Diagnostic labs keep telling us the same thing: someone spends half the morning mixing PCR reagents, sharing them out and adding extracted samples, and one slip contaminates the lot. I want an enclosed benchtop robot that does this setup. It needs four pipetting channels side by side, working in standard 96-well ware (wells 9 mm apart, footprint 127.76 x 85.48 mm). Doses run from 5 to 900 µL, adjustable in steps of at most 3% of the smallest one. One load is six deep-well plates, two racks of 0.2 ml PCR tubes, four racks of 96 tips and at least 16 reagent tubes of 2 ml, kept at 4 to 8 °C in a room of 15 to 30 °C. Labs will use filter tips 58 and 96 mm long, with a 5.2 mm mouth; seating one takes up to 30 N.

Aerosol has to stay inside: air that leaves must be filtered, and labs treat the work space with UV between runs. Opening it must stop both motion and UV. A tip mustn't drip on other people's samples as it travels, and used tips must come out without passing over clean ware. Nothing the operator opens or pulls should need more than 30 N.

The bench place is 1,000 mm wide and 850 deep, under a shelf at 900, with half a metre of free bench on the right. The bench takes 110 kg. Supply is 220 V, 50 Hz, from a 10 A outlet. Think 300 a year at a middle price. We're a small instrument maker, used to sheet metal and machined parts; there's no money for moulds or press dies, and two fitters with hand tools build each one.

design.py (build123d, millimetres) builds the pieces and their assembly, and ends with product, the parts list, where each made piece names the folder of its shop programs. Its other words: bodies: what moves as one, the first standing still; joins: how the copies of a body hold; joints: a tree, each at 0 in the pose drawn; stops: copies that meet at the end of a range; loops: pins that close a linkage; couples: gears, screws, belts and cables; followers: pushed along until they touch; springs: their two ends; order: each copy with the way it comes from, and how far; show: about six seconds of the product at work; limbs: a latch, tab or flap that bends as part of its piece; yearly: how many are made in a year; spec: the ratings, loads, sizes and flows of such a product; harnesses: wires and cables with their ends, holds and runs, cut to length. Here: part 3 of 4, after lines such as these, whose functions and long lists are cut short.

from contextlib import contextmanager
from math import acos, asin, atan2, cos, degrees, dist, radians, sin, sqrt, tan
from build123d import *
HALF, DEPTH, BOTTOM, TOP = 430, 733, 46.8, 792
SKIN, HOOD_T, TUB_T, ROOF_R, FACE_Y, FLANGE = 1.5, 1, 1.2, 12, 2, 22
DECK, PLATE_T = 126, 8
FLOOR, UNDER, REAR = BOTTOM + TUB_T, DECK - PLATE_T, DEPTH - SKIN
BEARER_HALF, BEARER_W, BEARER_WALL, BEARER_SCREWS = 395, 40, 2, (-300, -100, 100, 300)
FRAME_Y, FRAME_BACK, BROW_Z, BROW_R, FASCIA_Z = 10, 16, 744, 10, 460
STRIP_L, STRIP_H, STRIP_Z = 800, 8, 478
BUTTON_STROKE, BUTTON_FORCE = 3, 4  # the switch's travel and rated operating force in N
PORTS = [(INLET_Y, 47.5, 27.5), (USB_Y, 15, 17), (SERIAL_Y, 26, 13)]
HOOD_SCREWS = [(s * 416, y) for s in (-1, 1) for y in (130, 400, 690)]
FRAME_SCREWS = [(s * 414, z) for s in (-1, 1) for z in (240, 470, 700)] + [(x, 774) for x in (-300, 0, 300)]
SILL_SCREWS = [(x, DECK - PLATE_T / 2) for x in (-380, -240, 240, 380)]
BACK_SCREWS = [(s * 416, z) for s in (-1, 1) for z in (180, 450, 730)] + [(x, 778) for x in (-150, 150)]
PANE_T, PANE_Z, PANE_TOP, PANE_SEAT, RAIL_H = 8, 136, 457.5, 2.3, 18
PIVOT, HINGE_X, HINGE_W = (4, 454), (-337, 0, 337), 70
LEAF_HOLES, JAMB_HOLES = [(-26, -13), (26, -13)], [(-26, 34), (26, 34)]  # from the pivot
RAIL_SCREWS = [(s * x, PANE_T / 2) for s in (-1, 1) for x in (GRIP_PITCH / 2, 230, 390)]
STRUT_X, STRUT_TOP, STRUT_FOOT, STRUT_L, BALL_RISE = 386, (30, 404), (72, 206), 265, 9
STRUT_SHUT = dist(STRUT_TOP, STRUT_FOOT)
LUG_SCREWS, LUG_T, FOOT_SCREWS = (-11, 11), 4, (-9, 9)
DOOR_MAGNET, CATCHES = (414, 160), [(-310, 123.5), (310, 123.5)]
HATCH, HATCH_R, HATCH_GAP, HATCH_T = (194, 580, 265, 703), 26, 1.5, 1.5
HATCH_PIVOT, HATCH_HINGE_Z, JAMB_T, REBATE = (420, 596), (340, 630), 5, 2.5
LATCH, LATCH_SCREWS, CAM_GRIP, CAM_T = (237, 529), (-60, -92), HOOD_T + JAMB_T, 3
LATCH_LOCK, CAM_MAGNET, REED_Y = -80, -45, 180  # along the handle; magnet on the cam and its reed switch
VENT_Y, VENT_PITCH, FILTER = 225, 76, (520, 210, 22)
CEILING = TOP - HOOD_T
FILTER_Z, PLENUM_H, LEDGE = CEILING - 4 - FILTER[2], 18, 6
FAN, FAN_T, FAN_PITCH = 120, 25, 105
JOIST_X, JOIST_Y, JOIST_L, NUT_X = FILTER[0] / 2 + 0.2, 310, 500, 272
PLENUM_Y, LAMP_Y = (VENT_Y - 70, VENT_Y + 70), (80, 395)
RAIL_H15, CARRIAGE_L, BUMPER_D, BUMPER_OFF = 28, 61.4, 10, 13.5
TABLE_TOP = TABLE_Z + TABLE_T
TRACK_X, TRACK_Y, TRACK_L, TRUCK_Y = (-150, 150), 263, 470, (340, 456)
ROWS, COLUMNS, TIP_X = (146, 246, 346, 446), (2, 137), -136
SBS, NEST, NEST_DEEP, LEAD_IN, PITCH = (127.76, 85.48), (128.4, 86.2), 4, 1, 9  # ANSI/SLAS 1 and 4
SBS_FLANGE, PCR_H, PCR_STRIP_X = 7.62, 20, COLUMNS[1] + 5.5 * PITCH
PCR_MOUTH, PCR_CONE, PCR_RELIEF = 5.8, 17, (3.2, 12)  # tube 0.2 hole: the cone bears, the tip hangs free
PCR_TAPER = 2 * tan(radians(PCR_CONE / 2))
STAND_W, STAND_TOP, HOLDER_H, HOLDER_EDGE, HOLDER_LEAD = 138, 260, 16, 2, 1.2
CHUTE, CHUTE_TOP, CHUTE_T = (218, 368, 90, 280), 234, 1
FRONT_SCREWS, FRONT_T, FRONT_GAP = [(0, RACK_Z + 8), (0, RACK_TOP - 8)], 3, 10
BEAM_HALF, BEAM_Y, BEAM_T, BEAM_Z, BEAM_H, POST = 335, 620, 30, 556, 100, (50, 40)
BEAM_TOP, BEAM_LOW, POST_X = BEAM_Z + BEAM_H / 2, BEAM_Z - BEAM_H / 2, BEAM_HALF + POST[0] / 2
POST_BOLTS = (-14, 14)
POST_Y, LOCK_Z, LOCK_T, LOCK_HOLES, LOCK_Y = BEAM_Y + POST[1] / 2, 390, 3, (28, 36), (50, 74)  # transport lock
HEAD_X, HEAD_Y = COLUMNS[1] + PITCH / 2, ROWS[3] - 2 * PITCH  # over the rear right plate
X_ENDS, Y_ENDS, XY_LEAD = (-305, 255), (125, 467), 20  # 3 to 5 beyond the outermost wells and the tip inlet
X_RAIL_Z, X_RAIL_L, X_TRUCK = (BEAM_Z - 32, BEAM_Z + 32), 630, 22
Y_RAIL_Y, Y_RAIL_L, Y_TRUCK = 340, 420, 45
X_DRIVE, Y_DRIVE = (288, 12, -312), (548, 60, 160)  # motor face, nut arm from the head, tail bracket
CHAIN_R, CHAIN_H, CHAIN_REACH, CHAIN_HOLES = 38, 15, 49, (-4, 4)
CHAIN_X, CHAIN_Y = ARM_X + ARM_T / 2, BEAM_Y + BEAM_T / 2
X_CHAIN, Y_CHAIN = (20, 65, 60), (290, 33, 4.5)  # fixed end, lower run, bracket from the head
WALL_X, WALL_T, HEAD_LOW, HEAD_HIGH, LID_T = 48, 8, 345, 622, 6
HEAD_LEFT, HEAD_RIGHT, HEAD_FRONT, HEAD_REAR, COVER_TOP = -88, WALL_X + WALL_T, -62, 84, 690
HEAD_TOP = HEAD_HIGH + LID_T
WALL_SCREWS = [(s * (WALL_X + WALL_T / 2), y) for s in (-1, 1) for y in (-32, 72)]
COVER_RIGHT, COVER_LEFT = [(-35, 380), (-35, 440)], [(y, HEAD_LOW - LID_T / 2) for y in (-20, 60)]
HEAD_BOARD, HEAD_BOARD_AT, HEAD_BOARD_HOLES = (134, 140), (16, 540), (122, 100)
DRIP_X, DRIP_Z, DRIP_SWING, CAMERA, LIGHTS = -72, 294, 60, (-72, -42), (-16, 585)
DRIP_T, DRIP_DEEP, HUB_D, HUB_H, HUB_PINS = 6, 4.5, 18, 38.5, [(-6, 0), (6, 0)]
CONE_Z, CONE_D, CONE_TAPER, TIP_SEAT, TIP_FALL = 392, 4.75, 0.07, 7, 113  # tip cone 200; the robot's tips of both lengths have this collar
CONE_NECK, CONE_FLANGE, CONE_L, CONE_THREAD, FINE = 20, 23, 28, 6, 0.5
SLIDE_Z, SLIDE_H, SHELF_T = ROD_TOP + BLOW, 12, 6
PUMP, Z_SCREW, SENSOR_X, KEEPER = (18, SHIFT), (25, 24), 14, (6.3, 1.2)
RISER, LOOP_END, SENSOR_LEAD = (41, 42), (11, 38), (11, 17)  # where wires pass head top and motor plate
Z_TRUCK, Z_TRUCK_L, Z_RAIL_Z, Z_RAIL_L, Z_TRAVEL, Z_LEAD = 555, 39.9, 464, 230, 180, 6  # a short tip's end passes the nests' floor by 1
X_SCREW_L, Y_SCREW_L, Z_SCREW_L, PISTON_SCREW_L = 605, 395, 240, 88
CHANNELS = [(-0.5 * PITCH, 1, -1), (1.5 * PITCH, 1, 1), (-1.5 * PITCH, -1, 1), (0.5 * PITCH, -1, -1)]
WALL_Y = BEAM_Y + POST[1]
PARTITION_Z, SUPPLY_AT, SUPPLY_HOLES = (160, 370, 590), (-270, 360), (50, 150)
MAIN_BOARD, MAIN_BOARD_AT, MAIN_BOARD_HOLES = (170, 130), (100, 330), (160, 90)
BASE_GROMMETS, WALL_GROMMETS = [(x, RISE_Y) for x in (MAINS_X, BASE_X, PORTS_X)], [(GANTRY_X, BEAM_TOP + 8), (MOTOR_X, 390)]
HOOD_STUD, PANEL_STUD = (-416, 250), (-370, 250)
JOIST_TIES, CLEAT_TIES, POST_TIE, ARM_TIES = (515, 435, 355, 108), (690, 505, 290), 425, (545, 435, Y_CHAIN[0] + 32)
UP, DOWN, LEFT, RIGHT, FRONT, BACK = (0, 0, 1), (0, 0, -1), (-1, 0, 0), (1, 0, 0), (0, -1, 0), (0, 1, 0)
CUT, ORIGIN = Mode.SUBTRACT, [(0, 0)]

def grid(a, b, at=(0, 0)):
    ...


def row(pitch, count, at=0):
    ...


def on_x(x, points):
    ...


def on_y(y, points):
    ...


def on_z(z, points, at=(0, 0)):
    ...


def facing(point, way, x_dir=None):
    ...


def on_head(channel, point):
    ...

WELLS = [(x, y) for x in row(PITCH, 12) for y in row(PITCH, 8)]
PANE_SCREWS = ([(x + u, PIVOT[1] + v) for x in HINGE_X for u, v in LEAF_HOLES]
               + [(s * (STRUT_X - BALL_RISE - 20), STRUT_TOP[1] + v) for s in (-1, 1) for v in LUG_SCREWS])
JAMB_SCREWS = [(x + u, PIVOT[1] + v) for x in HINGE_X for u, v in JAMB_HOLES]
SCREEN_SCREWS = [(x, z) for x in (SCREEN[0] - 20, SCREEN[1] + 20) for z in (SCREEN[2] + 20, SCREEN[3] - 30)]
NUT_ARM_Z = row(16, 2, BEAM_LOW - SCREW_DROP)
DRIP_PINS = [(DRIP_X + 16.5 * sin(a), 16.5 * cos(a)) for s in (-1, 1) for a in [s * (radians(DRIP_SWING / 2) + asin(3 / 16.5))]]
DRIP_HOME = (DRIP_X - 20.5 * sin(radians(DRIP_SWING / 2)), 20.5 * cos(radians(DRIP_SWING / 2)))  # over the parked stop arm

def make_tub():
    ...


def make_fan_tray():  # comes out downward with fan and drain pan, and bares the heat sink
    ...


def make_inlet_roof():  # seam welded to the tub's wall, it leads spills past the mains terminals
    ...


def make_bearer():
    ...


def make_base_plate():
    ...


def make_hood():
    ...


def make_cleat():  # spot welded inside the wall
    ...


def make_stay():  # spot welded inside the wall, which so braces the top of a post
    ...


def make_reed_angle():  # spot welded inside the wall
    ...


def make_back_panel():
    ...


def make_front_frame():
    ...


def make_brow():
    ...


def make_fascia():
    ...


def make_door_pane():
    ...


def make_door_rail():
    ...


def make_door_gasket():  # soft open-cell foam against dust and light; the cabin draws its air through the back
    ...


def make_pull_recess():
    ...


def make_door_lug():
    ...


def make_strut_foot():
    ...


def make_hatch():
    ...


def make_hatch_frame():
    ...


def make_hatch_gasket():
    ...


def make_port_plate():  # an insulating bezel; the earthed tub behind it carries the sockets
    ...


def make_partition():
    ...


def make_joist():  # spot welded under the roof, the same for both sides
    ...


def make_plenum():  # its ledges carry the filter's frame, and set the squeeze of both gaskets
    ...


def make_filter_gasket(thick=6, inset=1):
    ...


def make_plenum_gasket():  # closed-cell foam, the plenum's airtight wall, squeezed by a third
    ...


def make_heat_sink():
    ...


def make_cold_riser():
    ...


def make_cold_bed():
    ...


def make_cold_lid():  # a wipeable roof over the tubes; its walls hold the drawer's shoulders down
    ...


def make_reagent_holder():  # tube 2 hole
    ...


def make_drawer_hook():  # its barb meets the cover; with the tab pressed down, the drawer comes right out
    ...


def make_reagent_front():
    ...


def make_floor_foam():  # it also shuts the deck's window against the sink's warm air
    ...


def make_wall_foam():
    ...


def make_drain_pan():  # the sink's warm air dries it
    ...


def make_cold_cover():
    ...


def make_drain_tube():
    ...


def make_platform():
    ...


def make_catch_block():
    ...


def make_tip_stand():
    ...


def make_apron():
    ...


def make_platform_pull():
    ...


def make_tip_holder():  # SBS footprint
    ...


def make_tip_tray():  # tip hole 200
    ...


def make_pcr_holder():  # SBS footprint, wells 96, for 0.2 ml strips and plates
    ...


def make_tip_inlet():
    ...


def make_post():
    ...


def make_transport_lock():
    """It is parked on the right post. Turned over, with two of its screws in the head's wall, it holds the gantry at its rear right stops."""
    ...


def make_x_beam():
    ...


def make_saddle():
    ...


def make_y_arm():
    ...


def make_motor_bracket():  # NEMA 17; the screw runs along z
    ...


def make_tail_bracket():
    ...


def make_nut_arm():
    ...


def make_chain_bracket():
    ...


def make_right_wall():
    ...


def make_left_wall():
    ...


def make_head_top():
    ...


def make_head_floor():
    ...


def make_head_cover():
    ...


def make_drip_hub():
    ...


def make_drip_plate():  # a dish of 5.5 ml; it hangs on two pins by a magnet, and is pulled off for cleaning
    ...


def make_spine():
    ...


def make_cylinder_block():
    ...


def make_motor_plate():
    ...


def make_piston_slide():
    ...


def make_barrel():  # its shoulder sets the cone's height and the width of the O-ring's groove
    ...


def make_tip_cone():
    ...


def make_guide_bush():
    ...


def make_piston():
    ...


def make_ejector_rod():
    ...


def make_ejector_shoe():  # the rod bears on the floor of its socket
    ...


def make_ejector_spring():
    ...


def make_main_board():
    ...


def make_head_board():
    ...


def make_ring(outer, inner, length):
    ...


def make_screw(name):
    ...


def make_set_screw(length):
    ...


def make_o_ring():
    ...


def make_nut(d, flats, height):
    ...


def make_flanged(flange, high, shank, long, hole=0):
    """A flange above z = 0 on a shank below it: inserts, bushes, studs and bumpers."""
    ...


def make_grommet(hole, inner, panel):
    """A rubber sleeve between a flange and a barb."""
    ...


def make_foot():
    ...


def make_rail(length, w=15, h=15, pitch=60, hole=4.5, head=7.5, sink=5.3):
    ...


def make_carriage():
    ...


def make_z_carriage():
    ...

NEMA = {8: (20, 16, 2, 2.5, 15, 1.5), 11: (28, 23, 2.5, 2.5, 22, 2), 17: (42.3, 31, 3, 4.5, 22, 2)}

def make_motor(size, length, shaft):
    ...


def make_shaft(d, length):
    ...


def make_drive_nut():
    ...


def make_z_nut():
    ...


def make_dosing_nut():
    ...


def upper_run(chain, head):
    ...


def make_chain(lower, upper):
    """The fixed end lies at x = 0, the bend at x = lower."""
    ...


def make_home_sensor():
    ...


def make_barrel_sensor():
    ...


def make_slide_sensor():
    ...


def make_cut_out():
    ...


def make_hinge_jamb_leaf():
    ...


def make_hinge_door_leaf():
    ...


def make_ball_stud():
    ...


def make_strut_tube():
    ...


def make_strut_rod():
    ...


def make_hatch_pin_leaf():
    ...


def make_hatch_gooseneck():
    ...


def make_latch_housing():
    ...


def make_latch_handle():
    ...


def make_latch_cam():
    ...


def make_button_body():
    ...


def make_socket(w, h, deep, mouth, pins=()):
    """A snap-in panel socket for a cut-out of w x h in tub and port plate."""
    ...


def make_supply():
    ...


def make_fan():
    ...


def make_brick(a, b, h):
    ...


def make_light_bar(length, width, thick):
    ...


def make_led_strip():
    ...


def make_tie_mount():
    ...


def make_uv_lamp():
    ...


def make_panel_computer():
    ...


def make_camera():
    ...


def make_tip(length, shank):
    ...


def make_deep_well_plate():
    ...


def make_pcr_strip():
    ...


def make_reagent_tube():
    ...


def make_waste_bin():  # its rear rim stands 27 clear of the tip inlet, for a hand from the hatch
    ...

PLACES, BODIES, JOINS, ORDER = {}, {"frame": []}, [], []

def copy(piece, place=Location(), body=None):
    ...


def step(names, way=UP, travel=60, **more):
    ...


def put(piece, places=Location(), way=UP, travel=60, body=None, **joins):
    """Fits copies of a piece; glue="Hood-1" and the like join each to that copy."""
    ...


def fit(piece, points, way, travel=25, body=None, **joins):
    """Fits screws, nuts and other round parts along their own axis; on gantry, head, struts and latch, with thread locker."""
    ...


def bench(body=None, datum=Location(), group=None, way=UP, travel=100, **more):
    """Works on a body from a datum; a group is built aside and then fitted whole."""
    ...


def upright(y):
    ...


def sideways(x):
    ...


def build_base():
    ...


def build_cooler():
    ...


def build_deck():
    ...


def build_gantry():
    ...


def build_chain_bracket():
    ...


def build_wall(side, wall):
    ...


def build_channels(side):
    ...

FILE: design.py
def build_head():
    low = HEAD_LOW - LID_T
    with bench(group="right wall", way=LEFT):
        build_wall(1, "Right wall")
    fit("Button screw M4x12", on_x(WALL_X, grid(26, 26, (Y_TRUCK, BEAM_Z))), LEFT)
    fit("Cap screw M4x20", [(WALL_X, Y_DRIVE[1] + 4, z) for z in NUT_ARM_Z], LEFT)
    build_channels(1)
    with bench(group="head floor", way=DOWN, travel=20):
        put("Head floor", Pos(Z=low))
        put("Drip stop pin", [Pos(p) for p in on_z(HEAD_LOW - 16, DRIP_PINS)], DOWN, press="Head floor-1")
        fit("Lead grommet", [(*CAMERA, HEAD_LOW)], UP, press="Head floor-1")
        put("Camera", Pos(*CAMERA, low), DOWN)
        fit("Cap screw M3x10", [(CAMERA[0], y, HEAD_LOW) for y in row(18, 2, CAMERA[1])], UP)
        seat = facing((DRIP_X, 0, HEAD_LOW), DOWN)
        step([copy("Drip motor", seat), copy("Drip motor shaft", seat, "drip plate")])
        fit("Cap screw M2x8", on_z(low, grid(16, 16, (DRIP_X, 0))), DOWN)
        with bench("drip plate", Pos(DRIP_X, 0, DRIP_Z + DRIP_T)):
            with bench(datum=Rot(Z=90 + DRIP_SWING / 2)):
                put("Drip hub", way=DOWN)
                fit("Drip set screw", [(22, 0, HUB_H - 3)], RIGHT)
                put("Hub pin", [Pos(p) for p in on_z(-3, HUB_PINS)], DOWN, press="Drip hub-1")
                put("Drip magnet", way=DOWN, glue="Drip hub-1")
            with bench(group="drip dish", way=DOWN, travel=5):
                put("Drip plate", Pos(Z=-DRIP_T) * Rot(Z=DRIP_SWING))
                put("Drip magnet", Pos(Z=-3), glue="Drip plate-1", magnet="Drip magnet-1")
        put("Barrel sensor", Pos(*DRIP_HOME, HEAD_LOW) * Rot(Z=90))
    fit("Cap screw M3x12", on_z(low, WALL_SCREWS[2:]), DOWN)
    with bench(group="left wall", travel=300):
        build_wall(-1, "Left wall")
        build_channels(-1)
    fit("Cap screw M3x12", on_z(low, WALL_SCREWS[:2]), DOWN)
    with bench(group="head top", travel=240):
        put("Head top", Pos(Z=HEAD_HIGH))
        fit("Cable grip", [(*on_head(channel, RISER), HEAD_TOP) for channel in CHANNELS], UP, press="Head top-1")
        fit("Barrel sensor", [(*on_head(channel, PUMP), HEAD_TOP) for channel in CHANNELS], UP)
        for n, channel in enumerate(CHANNELS, 1):
            seat = facing((*on_head(channel, Z_SCREW), HEAD_TOP), DOWN)
            step([copy("Z motor", seat), copy("Z screw", seat, f"z {n} screw")], UP, 240)
        fit("Cap screw M2.5x8", [(*on_head(c, p), HEAD_HIGH) for c in CHANNELS for p in grid(23, 23, Z_SCREW)[1:3]], DOWN)
    fit("Cap screw M3x12", on_z(HEAD_TOP, WALL_SCREWS), UP)
    with bench(datum=Pos(CHAIN_X - CHAIN_REACH, Y_CHAIN[2], HEAD_TOP)):
        build_chain_bracket()
    holes = grid(*HEAD_BOARD_HOLES, HEAD_BOARD_AT)
    fit("Board spacer", on_x(-HEAD_RIGHT, holes), LEFT)
    put("Head board", facing((-HEAD_RIGHT - 5, *HEAD_BOARD_AT), LEFT, FRONT), LEFT)
    fit("Cap screw M3x12", on_x(-HEAD_RIGHT - 6.6, holes), LEFT)
    with bench(group="head cover", way=FRONT, travel=160):
        put("Head cover")
        put("Channel lights", facing((LIGHTS[0], HEAD_FRONT - SKIN, LIGHTS[1]), FRONT, UP), FRONT, glue="Head cover-1")
    fit("Button screw M3x6", on_x(HEAD_RIGHT + SKIN, COVER_RIGHT), RIGHT, 10)
    fit("Button screw M3x6", on_x(HEAD_LEFT - SKIN, COVER_LEFT), LEFT)


def build_electrics():
    back, holes = WALL_Y + SKIN, grid(*MAIN_BOARD_HOLES, MAIN_BOARD_AT)
    with bench(group="partition", travel=650):
        put("Partition", Pos(Y=WALL_Y))
        put("Board standoff", [facing(p, BACK) for p in on_y(WALL_Y, holes)], FRONT, press="Partition-1")
        fit("Grommet", on_y(WALL_Y, WALL_GROMMETS), FRONT, press="Partition-1")
        put("Power supply", facing((SUPPLY_AT[0], back, SUPPLY_AT[1]), BACK, RIGHT), BACK)
        fit("Cap screw M4x5", on_y(WALL_Y, grid(*SUPPLY_HOLES, SUPPLY_AT)), FRONT)
        put("Main board", facing((MAIN_BOARD_AT[0], WALL_Y + 8, MAIN_BOARD_AT[1]), BACK, LEFT), BACK)
        fit("Button screw M3x6", on_y(WALL_Y + 9.6, holes), BACK)
    fit("Button screw M4x8", [(s * POST_X, back, z) for s in (-1, 1) for z in PARTITION_Z], BACK)


def build_earth_point(sheet, place, y, t):
    put("Earth stud", facing(*on_y(y, [place]), FRONT), BACK, 25, press=sheet)
    fit("Earth lock washer", on_y(y - t, [place]), FRONT)
    for rise in (0.5, 5.3):
        fit("Nut M4", on_y(y - t - rise, [place]), FRONT)


def build_hood():
    lamps, plenum = ([(s * NUT_X, y) for s in (-1, 1) for y in ys] for ys in (LAMP_Y, PLENUM_Y))
    put("Hood")  # it is coated once hinges, angles, joists, clinch nuts and earth stud are on
    put("Hatch hinge pin", [Pos(*HATCH_PIVOT, z) for z in HATCH_HINGE_Z], LEFT, weld="Hood-1")
    for s in (-1, 1):
        put("Cleat", Pos(s * (HALF - HOOD_T), FRAME_BACK, FRAME_SCREWS[4][1]) * Rot(Y=90 - 90 * s), FRONT, weld="Hood-1")
        put("Stay", Pos(s * (HALF - HOOD_T), POST_Y, BEAM_TOP) * Rot(Z=90 - 90 * s), (-s, 0, 0), weld="Hood-1")
        with bench(group=f"joist {s}", way=DOWN):
            joist = put("Joist", Pos(s * JOIST_X, JOIST_Y, FILTER_Z) * Rot(Z=90 - 90 * s), weld="Hood-1")
            fit("Clinch nut", [(s * NUT_X, y, FILTER_Z + SKIN) for y in LAMP_Y + PLENUM_Y], UP, 10, press=joist)
    put("Reed angle", Pos(HALF - HOOD_T, REED_Y, LATCH[1]), LEFT, weld="Hood-1")
    fit("Clinch nut", on_y(REAR - HOOD_T, BACK_SCREWS), FRONT, press="Hood-1")
    build_earth_point("Hood-1", HOOD_STUD, REAR, HOOD_T)
    put("Tie mount", [facing((HALF - HOOD_T - SKIN, FRAME_BACK + 12.5, z), LEFT, UP) for z in CLEAT_TIES], LEFT, glue="Cleat-2")
    put("Filter gasket", Pos(0, VENT_Y, CEILING - 6), DOWN, glue="Hood-1")
    put("HEPA filter", Pos(0, VENT_Y, FILTER_Z), DOWN)
    with bench(None, Pos(0, VENT_Y, FILTER_Z), "plenum", DOWN):
        put("Plenum")
        fit("Clinch nut", on_z(SKIN - PLENUM_H, grid(FAN_PITCH, FAN_PITCH)), UP, press="Plenum-1")
        put("Plenum gasket", Pos(Z=SKIN - PLENUM_H), glue="Plenum-1")
        fit("Fan", [(0, 0, -PLENUM_H)], DOWN)
        fit("Cap screw M4x30", on_z(-PLENUM_H - FAN_T, grid(FAN_PITCH, FAN_PITCH)), DOWN, 40)
    fit("Button screw M4x8", on_z(FILTER_Z - SKIN, plenum), DOWN)
    put("UV lamp", [facing((0, y, FILTER_Z), DOWN, RIGHT) for y in LAMP_Y], DOWN)
    fit("Button screw M4x8", on_z(FILTER_Z - SKIN, lamps), DOWN)


def build_hatch():
    hinges, latch = [Pos(*HATCH_PIVOT, z) for z in HATCH_HINGE_Z], facing((HALF, *LATCH), RIGHT, BACK)
    put("Hatch frame", sideways(HALF - HOOD_T - JAMB_T), LEFT, glue="Hood-1")
    put("Hatch gasket", sideways(HALF - HOOD_T - REBATE), RIGHT, glue="Hatch frame-1")
    put("Door switch", facing((HALF - 20, REED_Y, LATCH[1]), BACK, UP), BACK, glue="Reed angle-1")
    with bench("hatch", group="hatch", turn={"at": (*HATCH_PIVOT, 0), "axis": UP, "angle": 85}, path=[(0, 0, 22), (-2, 0, 0), (0, -40, 0), (80, 0, 0)]):
        put("Hatch", sideways(HALF - HATCH_T))
        put("Hatch hinge arm", hinges, LEFT, weld="Hatch-1")
        step([copy("Latch housing", latch), copy("Latch handle", latch, "latch"), copy("Latch lock", latch * Pos(0, LATCH_LOCK, 8), "latch")], RIGHT)
        fit("Cap screw M3x5", [(HALF - HATCH_T, LATCH[0], LATCH[1] + v) for v in LATCH_SCREWS], LEFT)
    put("Latch cam", latch, LEFT, body="latch")
    fit("Button screw M4x8", [(HALF - CAM_GRIP - CAM_T, *LATCH)], LEFT, body="latch")
    # The reed switch closes only when the cam is turned home behind the frame.
    fit("Hatch magnet", [(HALF - CAM_GRIP - CAM_T, LATCH[0] + CAM_MAGNET, LATCH[1])], LEFT, body="latch", glue="Latch cam-1")


def build_frame():
    with bench(group="front", way=FRONT):
        put("Front frame", upright(FRAME_BACK))
        put("Panel computer", upright(FRAME_BACK), BACK)
        fit("Button screw M4x8", on_y(FRAME_BACK + 3, SCREEN_SCREWS), BACK)
        put("Door switch", facing((DOOR_MAGNET[0], FRAME_BACK, DOOR_MAGNET[1] + 8), BACK, UP), BACK, glue="Front frame-1")
        put("LED strip", facing((0, FRAME_Y, STRIP_Z), FRONT, RIGHT), FRONT, glue="Front frame-1")
        for x in HINGE_X:
            step([copy("Hinge jamb leaf", Pos(x, *PIVOT)), copy("Hinge door leaf", Pos(x, *PIVOT), "door")], BACK, 30)
        fit("Button screw M4x10", on_y(FRAME_BACK + 5, JAMB_SCREWS), BACK)
    for (x, z), sheet in zip(FRAME_SCREWS, [SKIN] * 6 + [HOOD_T] * 3):
        step([copy("Button screw M4x6", facing((x, FRAME_BACK + sheet, z), BACK))], path=[(0, 40, 0), (-x / 10, 0, 0), (0, 0, -700)])


def build_front():
    fit("Sunk screw M4x12", on_y(FRAME_Y, SILL_SCREWS), FRONT)
    put("Brow", way=FRONT, glue="Front frame-1")  # brow, fascia and strip: elastic bonding tape
    put("Fascia", upright(FRAME_Y), FRONT, glue="Front frame-1")
    put("Door gasket", upright(FRAME_Y), FRONT, glue="Front frame-1")
    put("Door magnet", [facing(p, BACK) for p in on_y(PANE_T, CATCHES)], FRONT, glue="Front frame-1")
    for n, s in ((1, -1), (2, 1)):
        out, inward, lug = (s, 0, 0), (-s, 0, 0), STRUT_X - BALL_RISE
        top, foot = facing((s * STRUT_X, *STRUT_TOP), out, STRUT_WAY), facing((s * STRUT_X, *STRUT_FOOT), out, -STRUT_WAY)
        with bench(group=f"strut {n}", path=[(12 * s, 0, 0), (0, 0, 13.5), (-10 * s, 0, 0), (0, -150, 0)]):
            step([copy("Strut stud", top, "door"), copy("Strut tube", top, f"strut tube {n}"),
                  copy("Strut rod", foot, f"strut rod {n}"), copy("Strut stud", foot)])
            put("Door lug", Pos(s * lug, PANE_T, STRUT_TOP[1]) * Rot(Y=90 - 90 * s), inward, body="door")
            fit("Nut M6", [(s * (lug - LUG_T), *STRUT_TOP)], inward, body="door")
        fit("Nut M6", [(s * (lug - 3), *STRUT_FOOT)], inward)


def build_door():  # it is hung open, and the struts are then snapped on their balls at full length
    with bench("door", group="door", way=FRONT):
        put("Door pane", upright(PANE_T))
        put("Magnet", facing((DOOR_MAGNET[0], PANE_T, DOOR_MAGNET[1]), FRONT), BACK, glue="Door pane-1")
        put("Door rail", Pos(Z=PANE_Z - RAIL_H), DOWN)
        put("Door magnet", [facing(p, FRONT) for p in on_y(PANE_T, CATCHES)], BACK, glue="Door rail-1")
        fit("Cap screw M3x25", on_z(PANE_Z - RAIL_H + 4, RAIL_SCREWS), DOWN, 35)
    fit("Pane screw M4x10", on_y(PANE_SEAT, PANE_SCREWS), FRONT, body="door")


def load(piece, points, on, lift=60):
    """Ware comes in through the doorway and is set down."""
    names = [copy(piece, Pos(p), "platform") for p in points]
    JOINS.extend([name, on, "rests"] for name in names)
    return step(names, path=[(0, 0, lift), OUT_FRONT])[0]


def load_ware():
    seat = TABLE_TOP - NEST_DEEP
    step([copy("Waste bin", Pos((CHUTE[0] + CHUTE[1]) / 2, 202, DECK), "bin")], path=[(0, 190, 0), (0, 0, 115), (0, -550, 0)])
    for shade, y in zip(("Yellow", "Green", "Green", "Green"), ROWS):
        holder = load(f"{shade} tip holder", [(TIP_X, y, STAND_TOP)], "Tip stand-1")
        load("Tip tray", [(TIP_X, y, STAND_TOP + HOLDER_H - 3)], holder)
    load("Long tip", on_z(STAND_TOP + HOLDER_H + 9, WELLS[4:8], (TIP_X, ROWS[0])), "Tip tray-1", 100)
    load("Deep well plate", [(COLUMNS[1], ROWS[3], seat), (COLUMNS[0], ROWS[1], seat)], "Platform-1")
    load("PCR holder", [(x, ROWS[0], seat) for x in COLUMNS], "Platform-1")
    load("PCR strip", [(PCR_STRIP_X, ROWS[0], seat + PCR_H - (PCR_MOUTH - 2.7) / PCR_TAPER)], "PCR holder-2")
    tips = [copy("Tip", Pos(HEAD_X, HEAD_Y + y, CONE_Z + TIP_SEAT), f"tip {n}") for n, (y, _, _) in enumerate(CHANNELS, 1)]
    step(tips, path=[(0, 0, -65), OUT_FRONT])  # the channels pick these from a tray themselves


OUT_FRONT = (0, -500, 0)
STRUT_WAY = (Vector(0, *STRUT_FOOT) - Vector(0, *STRUT_TOP)).normalized()


def build():
    build_base()
    build_cooler()
    build_deck()
    build_gantry()
    with bench("head", Pos(HEAD_X, HEAD_Y)):
        build_head()
    build_electrics()
    with bench(group="hood", travel=680):
        build_hood()
        build_hatch()
        build_frame()
    for x, y in HOOD_SCREWS:  # through the doorway or the open back
        way_out = [(0, 0, 170), (-x / 4, 0, 0), OUT_FRONT] if y < BEAM_Y else [(0, 0, 25), (-x / 16, 0, 0), (0, 100, 0)]
        step([copy("Button screw M4x8", Pos(x, y, DECK + HOOD_T))], path=way_out)
    step([copy("Button screw M4x8", Pos(s * POST_X + u, POST_Y, BEAM_TOP + SKIN)) for s in (-1, 1) for u in POST_BOLTS],
         path=[(0, 0, 60), (0, -300, 0), (0, 0, -340), OUT_FRONT])
    step([copy("Transport lock", Pos(POST_X, BEAM_Y, LOCK_Z) * Rot(Y=180))], path=[(0, -20, 0), (-40, 0, 0), (0, -650, 0)])
    fit("Button screw M4x10", on_y(BEAM_Y - LOCK_T, grid(*LOCK_HOLES, (POST_X, LOCK_Z))), FRONT)
    build_front()
    with bench(group="back panel", way=BACK):
        build_earth_point(put("Back panel", upright(DEPTH)), PANEL_STUD, DEPTH, SKIN)
        put("Intake filter", facing((0, REAR, 377), FRONT, RIGHT), FRONT, glue="Back panel-1")
    fit("Button screw M4x8", on_y(DEPTH, BACK_SCREWS), BACK)
    load_ware()  # the user loads ware and reagent tubes last, with the door up and the drawers out
    build_door()


def copies(piece, shape=None):
    shape = shape or make_screw(piece)
    return [place * shape for place in PLACES[piece]]


build()

if __name__ == "__main__":
    assembly = Compound(children=[
        *copies("Tub", make_tub()),  # Tub
        *copies("Bearer", make_bearer()),  # Bearer

        *copies("Fan tray", make_fan_tray()),  # Fan tray
        *copies("Inlet roof", make_inlet_roof()),  # Inlet roof
        *copies("Base plate", make_base_plate()),  # Base plate
        *copies("Hood", make_hood()),  # Hood
        *copies("Cleat", make_cleat()),  # Cleat
        *copies("Stay", make_stay()),  # Stay
        *copies("Reed angle", make_reed_angle()),  # Reed angle
        *copies("Back panel", make_back_panel()),  # Back panel
        *copies("Front frame", make_front_frame()),  # Front frame
        *copies("Brow", make_brow()),  # Brow
        *copies("Fascia", make_fascia()),  # Fascia
        *copies("Door pane", make_door_pane()),  # Door pane
        *copies("Door rail", make_door_rail()),  # Door rail
        *copies("Door gasket", make_door_gasket()),  # Door gasket
        *copies("Pull recess", make_pull_recess()),  # Pull recess
        *copies("Door lug", make_door_lug()),  # Door lug
        *copies("Strut foot", make_strut_foot()),  # Strut foot
        *copies("Hatch", make_hatch()),  # Hatch
        *copies("Hatch frame", make_hatch_frame()),  # Hatch frame
        *copies("Hatch gasket", make_hatch_gasket()),  # Hatch gasket
        *copies("Port plate", make_port_plate()),  # Port plate
        *copies("Partition", make_partition()),  # Partition
        *copies("Joist", make_joist()),  # Joist
        *copies("Plenum", make_plenum()),  # Plenum
        *copies("Filter gasket", make_filter_gasket()),  # Filter gasket
        *copies("Plenum gasket", make_plenum_gasket()),  # Plenum gasket
        *copies("Heat sink", make_heat_sink()),  # Heat sink
        *copies("Cold riser", make_cold_riser()),  # Cold riser
        *copies("Cold bed", make_cold_bed()),  # Cold bed
        *copies("Reagent holder", make_reagent_holder()),  # Reagent holder
        *copies("Reagent front", make_reagent_front()),  # Reagent front
        *copies("Floor foam", make_floor_foam()),  # Floor foam
        *copies("Wall foam", make_wall_foam()),  # Wall foam
        *copies("Cold lid", make_cold_lid()),  # Cold lid
        *copies("Drawer hook", make_drawer_hook()),  # Drawer hook
        *copies("Drain pan", make_drain_pan()),  # Drain pan
        *copies("Cold cover", make_cold_cover()),  # Cold cover
        *copies("Drain tube", make_drain_tube()),  # Drain tube
        *copies("Platform", make_platform()),  # Platform
        *copies("Catch block", make_catch_block()),  # Catch block
        *copies("Tip stand", make_tip_stand()),  # Tip stand
        *copies("Apron", make_apron()),  # Apron
        *copies("Platform pull", make_platform_pull()),  # Platform pull
        *copies("Tip tray", make_tip_tray()),  # Tip tray
        *copies("PCR holder", make_pcr_holder()),  # PCR holder
        *copies("Tip inlet", make_tip_inlet()),  # Tip inlet
        *copies("Post", make_post()),  # Post
        *copies("Transport lock", make_transport_lock()),  # Transport lock
        *copies("X beam", make_x_beam()),  # X beam
        *copies("Saddle", make_saddle()),  # Saddle
        *copies("Y arm", make_y_arm()),  # Y arm
        *copies("Motor bracket", make_motor_bracket()),  # Motor bracket
        *copies("Tail bracket", make_tail_bracket()),  # Tail bracket
        *copies("Nut arm", make_nut_arm()),  # Nut arm
        *copies("Chain bracket", make_chain_bracket()),  # Chain bracket
        *copies("Right wall", make_right_wall()),  # Right wall
        *copies("Left wall", make_left_wall()),  # Left wall
        *copies("Head top", make_head_top()),  # Head top
        *copies("Head floor", make_head_floor()),  # Head floor
        *copies("Head cover", make_head_cover()),  # Head cover
        *copies("Drip hub", make_drip_hub()),  # Drip hub
        *copies("Drip plate", make_drip_plate()),  # Drip plate
        *copies("Spine", make_spine()),  # Spine
        *copies("Cylinder block", make_cylinder_block()),  # Cylinder block
        *copies("Motor plate", make_motor_plate()),  # Motor plate
        *copies("Piston slide", make_piston_slide()),  # Piston slide
        *copies("Barrel", make_barrel()),  # Barrel
        *copies("Tip cone", make_tip_cone()),  # Tip cone
        *copies("Guide bush", make_guide_bush()),  # Guide bush
        *copies("Piston", make_piston()),  # Piston
        *copies("Ejector rod", make_ejector_rod()),  # Ejector rod
        *copies("Ejector shoe", make_ejector_shoe()),  # Ejector shoe
        *copies("Ejector spring", make_ejector_spring()),  # Ejector spring
        *copies("Main board", make_main_board()),  # Main board
        *copies("Head board", make_head_board()),  # Head board
        *copies("Green tip holder", make_tip_holder()),  # Green tip holder
        *copies("Yellow tip holder", make_tip_holder()),  # Yellow tip holder
        *copies("Foot", make_foot()),  # Foot
        *copies("Rivet nut", make_flanged(19, 1.5, 13, 20, 10)),  # Rivet nut
        *copies("Earth stud", make_ring(4, 0, 12)),  # Earth stud
        *copies("Earth lock washer", make_ring(8, 4.3, 0.5)),  # Earth lock washer
        *copies("Clinch nut", make_flanged(7.9, 2, 5.4, 0.9, 4)),  # Clinch nut
        *copies("Clinch nut M3", make_flanged(6.3, 1.5, 4.2, 0.9, 3)),  # Clinch nut M3
        *copies("Grommet", make_grommet(16, 13, BEARER_WALL)),  # Grommet
        *copies("Deck grommet", make_grommet(16, 13, PLATE_T)),  # Deck grommet
        *copies("Lead grommet", make_grommet(8, 6, LID_T)),  # Lead grommet
        *copies("Small grommet", make_grommet(6, 4.4, SHELF_T)),  # Small grommet
        *copies("Cable grip", make_grommet(6, 3.6, LID_T)),  # Cable grip
        *copies("Bumper", make_flanged(BUMPER_D, 12, 4, 6)),  # Bumper
        *copies("Tail bush", make_flanged(15, 1, 10.05, 4.5, 8.06)),  # Tail bush
        *copies("Nut M4", make_nut(4, 7, 3.2)),  # Nut M4
        *copies("Nut M6", make_nut(6, 10, 5.2)),  # Nut M6
        *copies("Nut M10", make_nut(10, 16, 8.4)),  # Nut M10
        *copies("Board standoff", make_ring(4.2, 3, 8)),  # Board standoff
        *copies("Board spacer", make_ring(6, 3.2, 5)),  # Board spacer
        *copies("Magnet", make_ring(10, 0, 3)),  # Magnet
        *copies("Door magnet", make_ring(8, 0, 3)),  # Door magnet
        *copies("Front spacer", make_ring(8, 4.3, FRONT_GAP)),  # Front spacer
        *copies("Port plug", make_set_screw(4)),  # Port plug
        *copies("Drip set screw", make_set_screw(20)),  # Drip set screw
        *copies("Drip stop pin", make_ring(3, 0, 16)),  # Drip stop pin
        *copies("Hub pin", make_ring(3, 0, 8)),  # Hub pin
        *copies("Drip magnet", make_ring(6, 0, 3)),  # Drip magnet
        *copies("Sealing washer", make_ring(9, 4.3, 0.8)),  # Sealing washer
        *copies("Tie mount", make_tie_mount()),  # Tie mount
        *copies("Platform rail", make_rail(TRACK_L)),  # Platform rail
        *copies("X rail", make_rail(X_RAIL_L)),  # X rail
        *copies("Y rail", make_rail(Y_RAIL_L)),  # Y rail
        *copies("Carriage", make_carriage()),  # Carriage
        *copies("Z rail", make_rail(Z_RAIL_L, 9, 6.5, 20, 3.5, 6, 3.5)),  # Z rail
        *copies("Z carriage", make_z_carriage()),  # Z carriage
        *copies("X motor", make_motor(17, 40, 8)),  # X motor
        *copies("X screw", make_shaft(8, X_SCREW_L)),  # X screw
        *copies("Y motor", make_motor(17, 40, 8)),  # Y motor
        *copies("Y screw", make_shaft(8, Y_SCREW_L)),  # Y screw
        *copies("Drive nut", make_drive_nut()),  # Drive nut
        *copies("Z motor", make_motor(11, 51, 6)),  # Z motor
        *copies("Z screw", make_shaft(6, Z_SCREW_L)),  # Z screw
        *copies("Z nut", make_z_nut()),  # Z nut
        *copies("Piston motor", make_motor(8, 38, 4)),  # Piston motor
        *copies("Piston screw", make_shaft(4, PISTON_SCREW_L)),  # Piston screw
        *copies("Dosing nut", make_dosing_nut()),  # Dosing nut
        *copies("Drip motor", make_motor(8, 28, 4)),  # Drip motor
        *copies("Drip motor shaft", make_shaft(4, 15)),  # Drip motor shaft
        *copies("X chain", make_chain(X_CHAIN[1], upper_run(X_CHAIN, HEAD_X))),  # X chain
        *copies("Y chain", make_chain(Y_CHAIN[1], upper_run(Y_CHAIN, HEAD_Y))),  # Y chain
        *copies("Home sensor", make_home_sensor()),  # Home sensor
        *copies("Barrel sensor", make_barrel_sensor()),  # Barrel sensor
        *copies("Slide sensor", make_slide_sensor()),  # Slide sensor
        *copies("Piston O-ring", make_o_ring()),  # Piston O-ring
        *copies("Pressure sensor", make_flanged(10, 14, 5, 4.5)),  # Pressure sensor
        *copies("Camera", make_camera()),  # Camera
        *copies("Channel lights", make_light_bar(190, 22, 3)),  # Channel lights
        *copies("Hinge jamb leaf", make_hinge_jamb_leaf()),  # Hinge jamb leaf
        *copies("Hinge door leaf", make_hinge_door_leaf()),  # Hinge door leaf
        *copies("Strut stud", make_ball_stud()),  # Strut stud
        *copies("Strut tube", make_strut_tube()),  # Strut tube
        *copies("Strut rod", make_strut_rod()),  # Strut rod
        *copies("Hatch hinge pin", make_hatch_pin_leaf()),  # Hatch hinge pin
        *copies("Hatch hinge arm", make_hatch_gooseneck()),  # Hatch hinge arm
        *copies("Latch housing", make_latch_housing()),  # Latch housing
        *copies("Latch handle", make_latch_handle()),  # Latch handle
        *copies("Latch lock", make_ring(14, 0, 4)),  # Latch lock
        *copies("Latch cam", make_latch_cam()),  # Latch cam
        *copies("Power button", make_button_body()),  # Power button
        *copies("Power button cap", make_ring(15, 0, 2.8)),  # Power button cap
        *copies("Power button nut", make_nut(22, 25, 3)),  # Power button nut
        *copies("Mains inlet", make_socket(*PORTS[0][1:], 24, (-22, -5.4, -12.3, 12.3), [(-15.5, -7), (-15.5, 7), (-11.5, 0)])),  # Mains inlet
        *copies("USB socket", make_socket(*PORTS[1][1:], 20, (-4.2, 4.2, -4, 4))),  # USB socket
        *copies("Serial socket", make_socket(*PORTS[2][1:], 12, (-8.5, 8.5, -4.2, 4.2))),  # Serial socket
        *copies("Power supply", make_supply()),  # Power supply
        *copies("Fan", make_fan()),  # Fan
        *copies("Peltier module", make_brick(40, 40, 4)),  # Peltier module
        *copies("Thermistor", make_ring(3, 0, 12)),  # Thermistor
        *copies("Thermal cut-out", make_cut_out()),  # Thermal cut-out
        *copies("Door switch", make_brick(28, 12, 7)),  # Door switch
        *copies("Hatch magnet", make_ring(8, 0, 3)),  # Hatch magnet
        *copies("HEPA filter", make_brick(*FILTER)),  # HEPA filter
        *copies("Intake filter", make_brick(580, 210, 8)),  # Intake filter
        *copies("UV lamp", make_uv_lamp()),  # UV lamp
        *copies("Panel computer", make_panel_computer()),  # Panel computer
        *copies("LED strip", make_led_strip()),  # LED strip
        *copies("Tip", make_tip(58, 23)),  # Tip
        *copies("Long tip", make_tip(96, 72)),  # Long tip
        *copies("Deep well plate", make_deep_well_plate()),  # Deep well plate
        *copies("PCR strip", make_pcr_strip()),  # PCR strip
        *copies("Reagent tube", make_reagent_tube()),  # Reagent tube
        *copies("Waste bin", make_waste_bin()),  # Waste bin
        *copies("Button screw M3x5"),  # Button screw M3x5
        *copies("Button screw M3x6"),  # Button screw M3x6
        *copies("Button screw M3x8"),  # Button screw M3x8
        *copies("Button screw M4x6"),  # Button screw M4x6
        *copies("Button screw M4x8"),  # Button screw M4x8
        *copies("Button screw M4x10"),  # Button screw M4x10
        *copies("Button screw M4x12"),  # Button screw M4x12
        *copies("Button screw M4x20"),  # Button screw M4x20
        *copies("Cap screw M2x8"),  # Cap screw M2x8
        *copies("Cap screw M2.5x8"),  # Cap screw M2.5x8
        *copies("Cap screw M3x5"),  # Cap screw M3x5
        *copies("Cap screw M3x10"),  # Cap screw M3x10
        *copies("Cap screw M3x12"),  # Cap screw M3x12
        *copies("Cap screw M3x16"),  # Cap screw M3x16
        *copies("Cap screw M3x25"),  # Cap screw M3x25
        *copies("Cap screw M4x5"),  # Cap screw M4x5
        *copies("Cap screw M4x6"),  # Cap screw M4x6
        *copies("Cap screw M4x8"),  # Cap screw M4x8
        *copies("Cap screw M4x16"),  # Cap screw M4x16
        *copies("Cap screw M4x20"),  # Cap screw M4x20
        *copies("Cap screw M4x30"),  # Cap screw M4x30
        *copies("Cap screw M4x50"),  # Cap screw M4x50
        *copies("Cap screw M4x60"),  # Cap screw M4x60
        *copies("Cap screw M5x10"),  # Cap screw M5x10
        *copies("Cap screw M6x25"),  # Cap screw M6x25
        *copies("Cap screw M8x25"),  # Cap screw M8x25
        *copies("Cap screw M8x70"),  # Cap screw M8x70
        *copies("Pane screw M4x10"),  # Pane screw M4x10
        *copies("Sunk screw M4x12"),  # Sunk screw M4x12
    ])


# ---- The product
def made(material, finish, *names, folder=None):
    return {n: {"folder": folder or n.lower().replace(" ", "_"), "material": material, "finish": finish} for n in names}


def bought(name, material, finish, grams, threads=(), **more):
    return {"bought": name, "material": material, "finish": finish, "grams": grams, "threads": list(threads), **more}


def thread(d, pitch, z0, z1, points=ORIGIN, male=False):
    return [{"male": male, "d": d, "pitch": pitch, "from": (*p, z0), "to": (*p, z1)} for p in points]


def motor(housing, shaft, name, size, grams, screw=()):
    _, pitch, d, deep, *_ = NEMA[size]
    return {housing: bought(name, "laminated steel", "black paint", grams[0], thread(d, 0.2 + d / 10, 0, -deep, grid(pitch, pitch))),
            shaft: bought(name, STAINLESS, "stainless steel", grams[1], screw and thread(*screw, male=True))}


def joint(name, kind, on, at, axis, span=None, moves=None, **more):
    return {"name": name, "type": kind, "on": on, "moves": moves or name, "at": at, "axis": axis, **({"range": span} if span else {}), **more}


def lead_screw(name, on, moves, at, axis, span, lead, nut, screw, stops, **more):
    """A slide, the right-handed motor screw that drives it, and the stops at its two ends."""
    JOINTS.extend([joint(name, "slide", on, at, axis, span, moves),
                   joint(f"{name} screw", "hinge", on, at, [-v for v in axis], [v * 360 / lead for v in span], **more)])
    COUPLES.append({"follows": name, "drive": f"{name} screw", "ratio": lead / 360, "between": [nut, screw], "starts": max(1, lead // 2)})
    STOPS.extend({"joint": name, "at": end, "between": pair} for end, pair in zip(span, stops))


def all_four(name, mm, lead):
    return {f"{name} {n} screw": mm * 360 / lead for n in (1, 2, 3, 4)}


def tips_off(mm):
    return {f"tip {n}": mm for n in (1, 2, 3, 4)}


def head_to(x, y):
    return {"x screw": (x - HEAD_X) * 360 / XY_LEAD, "y screw": (y - HEAD_Y) * 360 / XY_LEAD}


STEEL, ALU, SHEET_ALU, STAINLESS = "steel DC01", "aluminium 6061-T6", "aluminium 5052-H32", "stainless steel 304"
WHITE, BLACK, NATURAL, TINT = "white paint", "black anodised", "anodised aluminium", "#4a5a8c clear"
RAIL_15 = "profile rail and carriage 15, standard, cut to length, 11.4 kN"
RAIL_9 = "profile rail and carriage miniature 9, long, 230 long, 2.55 kN"
STRUT = "gas spring 6/15, stroke 100, length 265, 100 N, ball sockets"  # one alone holds the open door
HINGE, HATCH_HINGE = "flush door hinge 70 for 8 mm panes", "concealed lift-off gooseneck hinge, weld-on, 90 degrees"
HANDLE = "quarter-turn cam latch with locking lever handle 122 x 28"
PUSH = f"panel push button 22 mm, latching, flush, operating force {BUTTON_FORCE} N, travel {BUTTON_STROKE} mm, 5 A, lit 24 V, with leads"

PIECES = {
    **made(STEEL, WHITE, "Tub", "Hood", "Cleat", "Joist", "Hatch", "Fan tray", "Inlet roof", "Stay", "Reed angle"),
    **made("mild steel S235", WHITE, "Bearer"),
    **made("mild steel S235", "red paint", "Transport lock"),
    **made(ALU, BLACK, "Base plate", "Front frame", "Platform", "Catch block", "PCR holder"),
    **made("ABS", WHITE, "Brow"),
    **made("PC", TINT, "Fascia", "Door pane"),
    **made(ALU, "#8e9092 paint", "Door rail"),
    **made("foam", "black foam", "Door gasket", "Hatch gasket", "Filter gasket", "Plenum gasket", "Floor foam", "Wall foam"),
    **made("HDPE", "black plastic", "Cold lid"),
    **made("ABS", "black plastic", "Drain pan"),
    **made("ABS", "#b0b2b4 paint", "Pull recess"),
    **made(STAINLESS, "stainless steel", "Door lug", "Strut foot", "Drain tube", "Tip inlet", "Motor bracket", "Tail bracket",
           "Chain bracket", "Barrel", "Ejector rod", "Ejector spring"),
    **made("acetal (POM)", "black plastic", "Port plate", "Drawer hook", "Ejector shoe"),
    **made(SHEET_ALU, NATURAL, "Partition", "Plenum"),
    **made("aluminium 6063-T6", NATURAL, "Heat sink"),
    **made(ALU, NATURAL, "Cold riser", "Cold bed", "Reagent holder", "Post", "X beam", "Saddle", "Y arm", "Nut arm", "Right wall",
           "Left wall", "Head top", "Head floor", "Drip hub", "Drip plate", "Spine", "Cylinder block", "Motor plate", "Hatch frame"),
    **made(SHEET_ALU, WHITE, "Back panel", "Reagent front", "Cold cover", "Head cover"),
    **made(SHEET_ALU, BLACK, "Tip stand", "Apron", "Tip tray"),
    **made(ALU, "#2f55b0 anodised", "Platform pull"),
    **made("brass C360", "brass", "Piston slide"),
    **made("stainless steel 303", "stainless steel", "Tip cone", "Piston"),
    **made("PEEK", "#c8b896 plastic", "Guide bush"),
    **made("FR4", "green plastic", "Main board", "Head board"),
    **made(ALU, "#4f8a3c anodised", "Green tip holder", folder="tip_holder"),
    **made(ALU, "#a9b83a anodised", "Yellow tip holder", folder="tip_holder"),
    **{n: {"bought": f"{standard} {n.split()[2]}", "finish": finish} for n in PLACES
       for kind, standard, finish in (("Cap", "ISO4762", "stainless steel"), ("Button", "ISO7380", "stainless steel"),
                                      ("Pane", "ISO7380", "blackened steel"), ("Sunk", "ISO10642", "blackened steel"))
       if n.startswith(kind + " screw")},
    **{f"Nut M{d}": {"bought": f"ISO4032 M{d}"} for d in (4, 6, 10)},
    "Clinch nut": {"bought": "CLINCH M4"},
    "Clinch nut M3": {"bought": "CLINCH M3"},
    "Door magnet": {"bought": "MAGNET 8x3"},
    "Hatch magnet": {"bought": "MAGNET 8x3"},
    "Drip magnet": {"bought": "MAGNET 6x3"},
    "Sealing washer": {"bought": "NYLON M4"},
    "Hub pin": {"bought": "ISO2338 3x8"},
    "Earth stud": {"bought": "STUD M4x12"},
    "Board standoff": {"bought": "STANDOFF M3x8"},
    "Magnet": {"bought": "MAGNET 10x3"},
    "Port plug": {"bought": "ISO4026 M3x4"},
    "Drip set screw": {"bought": "ISO4026 M3x20"},
    "Drip stop pin": {"bought": "ISO2338 3x16"},
    "Piston O-ring": {"bought": "ORING 5x1.2", "material": "rubber FKM"},
    "Board spacer": bought("spacer sleeve 6 x 3.2 x 5", "aluminium", "aluminium", 0.3),
    "Foot": bought("conical machine foot 50 with M10 stud, 350 kg", "zinc steel", "black plastic", 65, thread(10, 1.5, 27, 77, male=True)),
    "Rivet nut": bought("rivet nut M10, plain shank 13 x 20, for 1 to 3.5 mm", "zinc steel", "zinc steel", 11, thread(10, 1.5, 1.5, -20)),
    "Earth lock washer": bought("toothed lock washer M4, DIN 6797", "spring steel", "zinc steel", 0.1),
    "Front spacer": bought("round spacer M4 x 10, bore 4.3, outside 8, nylon", "PA6", "white plastic", 0.2),
    **{name: bought(f"barbed cable grommet for a {hole} mm hole, panel to {panel} mm", "rubber EPDM", "black rubber", hole / 16)
       for name, hole, panel in (("Grommet", 16, 2), ("Deck grommet", 16, 8), ("Lead grommet", 8, 6), ("Small grommet", 6, 6))},
    "Cable grip": bought("split strain relief bush for a 6 mm hole", "rubber EPDM", "black rubber", 0.2),
    "Tie mount": bought("self-adhesive cable tie mount 19 x 19", "PA6", "white plastic", 0.8),
    "Bumper": bought("stop bumper 10 x 12 with M4 stud", "polyurethane on steel", "black plastic", 3, thread(4, 0.7, 0, -6, male=True)),
    "Tail bush": bought("flanged composite bush 8 x 10 x 5.5, flange 15", "steel, PTFE lined", "zinc steel", 2),
    "Platform rail": bought(RAIL_15, "bearing steel", "ground steel", 680),
    "X rail": bought(RAIL_15, "bearing steel", "ground steel", 910),
    "Y rail": bought(RAIL_15, "bearing steel", "ground steel", 610),
    "Carriage": bought(RAIL_15, "bearing steel", "ground steel", 180, thread(4, 0.7, RAIL_H15, RAIL_H15 - 5, grid(26, 26))),
    "Z rail": bought(RAIL_9, "bearing steel", "ground steel", 84),
    "Z carriage": bought(RAIL_9, "bearing steel", "ground steel", 26, thread(3, 0.5, 10, 7, grid(16, 15))),
    **motor("X motor", "X screw", "lead screw stepper motor 17 x 40, Tr8 x 20, 605 long, 1.2 A, 0.42 N m", 17, (290, 200), (8, 2, 3, X_SCREW_L - 12)),
    **motor("Y motor", "Y screw", "lead screw stepper motor 17 x 40, Tr8 x 20, 395 long, 1.2 A, 0.42 N m", 17, (290, 130), (8, 2, 3, Y_SCREW_L - 12)),
    **motor("Z motor", "Z screw", "lead screw stepper motor 11 x 51, Tr6 x 6, 240 long, 0.7 A, 0.12 N m", 11, (180, 40), (6, 2, 3, Z_SCREW_L)),
    **motor("Piston motor", "Piston screw", "lead screw stepper motor 8 x 38, Tr4 x 1, 88 long, 0.6 A, 0.03 N m", 8, (75, 8), (4, 1, 3, PISTON_SCREW_L)),
    **motor("Drip motor", "Drip motor shaft", "NEMA stepper motor 8, 20 x 28, round shaft 4, 0.5 A, 0.016 N m", 8, (50, 4)),
    "Drive nut": bought("anti-backlash flange nut Tr8 x 20", "brass", "brass", 14, thread(8, 2, 3.5, -11.5)),
    "Z nut": bought("flange nut Tr6 x 6", "brass", "brass", 12, thread(6, 2, -5, 8)),
    "Dosing nut": bought("spring-loaded anti-backlash flange nut Tr4 x 1", "acetal (POM)", "black plastic", 2, thread(4, 1, -9, 10)),
    "X chain": bought("drag chain 10 x 15 inside, R 38, travel 560", "pa6 glass filled", "black plastic", 85),
    "Y chain": bought("drag chain 10 x 15 inside, R 38, travel 360", "pa6 glass filled", "black plastic", 65),
    "Home sensor": bought("flat inductive sensor 30 x 8 x 10, NPN 24 V 0.2 W, with leads", "PBT-GF30", "black plastic", 10),
    "Barrel sensor": bought("inductive sensor M5 with lock nut, 1.5 mm, NPN 24 V 0.2 W, with leads", STAINLESS, "stainless steel", 4,
                            thread(5, FINE, 0, -7.5, male=True)),
    "Slide sensor": bought("flat inductive sensor 20 x 6 x 6, 1.6 mm, NPN 24 V 0.2 W, solder tags", "PBT-GF30", "black plastic", 2),
    "Pressure sensor": bought("gauge pressure sensor 7 kPa, M5 port, 5 V 0.02 W, solder tags", "brass", "nickel", 7, thread(5, 0.8, 0, -4.5, male=True)),
    "Camera": bought("code reader camera, serial, 5 V 1 W, solder tags", "aluminium", "black paint", 25, thread(3, 0.5, 0, -6, [(0, -9), (0, 9)])),
    "Channel lights": bought("indicator bar of four addressable LEDs, 5 V 0.4 W, with leads", "PC", "black plastic", 15),
    "Hinge jamb leaf": bought(HINGE, STAINLESS, "black paint", 95),
    "Hinge door leaf": bought(HINGE, STAINLESS, "black paint", 50,
                              [{"male": False, "d": 4, "pitch": 0.7, "from": (x, 4, z), "to": (x, 9, z)} for x, z in LEAF_HOLES]),
    "Strut stud": bought(STRUT, "zinc steel", "zinc steel", 6, thread(6, 1, -BALL_RISE, -BALL_RISE - 10, male=True)),
    "Strut tube": bought(STRUT, "mild steel S235", "black paint", 70),
    "Strut rod": bought(STRUT, "steel C35", "chrome", 36),
    "Hatch hinge pin": bought(HATCH_HINGE, "mild steel S235", WHITE, 18),
    "Hatch hinge arm": bought(HATCH_HINGE, "mild steel S235", WHITE, 52),
    "Latch housing": bought(HANDLE, "zinc", "black paint", 90, thread(3, 0.5, 0, 4.5, [(0, v) for v in LATCH_SCREWS])),
    "Latch handle": bought(HANDLE, "zinc", "black paint", 65, thread(4, 0.7, 0.1 - CAM_GRIP - CAM_T, 4)),
    "Latch lock": bought(HANDLE, "zinc", "chrome", 4),
    "Latch cam": bought(HANDLE, "zinc steel", "zinc steel", 23),
    "Power button": bought(PUSH, "aluminium", "black anodised", 20, thread(22, 1, 0, -16, male=True)),
    "Power button cap": bought(PUSH, STAINLESS, "stainless steel", 4),
    "Power button nut": bought(PUSH, "nickel brass", "nickel", 5, thread(22, 1, 0, 3)),
    "Mains inlet": bought("IEC appliance inlet with switch, fuse and filter, C14, 10 A, snap-in, 2.5 to 3 mm", "PA6", "black plastic", 45),
    "USB socket": bought("snap-in USB-B panel socket with leads", "PA6", "black plastic", 10),
    "Serial socket": bought("snap-in D-sub 9 panel socket with leads", "PA6", "black plastic", 10),
    "Power supply": bought("cased mains power supply with covered terminals, 230 V to 24 V 200 W", "aluminium", "aluminium", 660,
                           thread(4, 0.7, 0, 5, grid(*SUPPLY_HOLES))),
    "Fan": bought("high-pressure axial fan 120 x 120 x 25 with guard, 24 V 7 W, 150 Pa", "PBT-GF30", "black plastic", 190),
    "Peltier module": bought("Peltier module 40 x 40 x 4, 12 V 30 W, edge sealed, with leads", "alumina", "white ceramic", 22),
    "Thermistor": bought("NTC thermistor probe 10k, 3 x 12, solder tags", STAINLESS, "stainless steel", 0.5),
    "Thermal cut-out": bought("bimetal thermostat with screw lug, 65 C, opens when hot, 24 V 5 A, with leads", STAINLESS, "stainless steel", 3),
    "Door switch": bought("self-adhesive reed switch 28 x 12 x 7, 0.5 A, with leads and a loop-through terminal", "ABS", "black plastic", 5),
    "Intake filter": bought("G4 filter mat 580 x 210 x 8, on self-adhesive hook tape", "polyester fleece", "white paper", 40),
    "HEPA filter": bought("HEPA H13 filter panel 520 x 210 x 22", "glass fibre in aluminium frame", "white paper", 550),
    "UV lamp": bought("UV-C lamp T5 with holder and ballast, 24 V 21 W, with leads", "aluminium", "white plastic", 260),
    "Panel computer": bought("open-frame panel computer, 12.1 inch touch screen, RS-485, 24 V 20 W", "aluminium", "#101c30 plastic", 1700),
    "LED strip": bought("addressable LED strip in silicone 800 x 8 x 8, 24 V 6 W, with leads from a rear outlet", "silicone", "#a8f59a plastic", 60),
    "Tip": bought("conductive filter tip 50 uL", "PP", "black plastic", 0.3, prop=True),
    "Long tip": bought("conductive filter tip 1000 uL", "PP", "black plastic", 0.6, prop=True),
    "Deep well plate": bought("deep well plate 96, SBS", "PP", "clear", 90, prop=True),
    "PCR strip": bought("PCR strip of eight tubes 0.2 ml", "PP", "clear", 1, prop=True),
    "Reagent tube": bought("tube 2 ml", "PP", "clear", 1.1, prop=True),
    "Waste bin": bought("single-use waste bin 2.5 l", "PP", "#5a5c58 plastic", 88, prop=True),
}
PIECES["Tip cone"]["threads"] = thread(CONE_THREAD, FINE, CONE_L, CONE_FLANGE + 1, male=True)
PIECES["Barrel"]["threads"] = thread(CONE_THREAD, FINE, 0, 6)

# The door is open when the struts are at their full length; they pass dead centre 12 degrees from shut.
CRANK, BASE = dist(PIVOT, STRUT_TOP), dist(PIVOT, STRUT_FOOT)
DOOR_OPEN = round(sum(degrees(acos((CRANK**2 + BASE**2 - v**2) / (2 * CRANK * BASE))) for v in (STRUT_SHUT, STRUT_L)) - 0.05, 1)
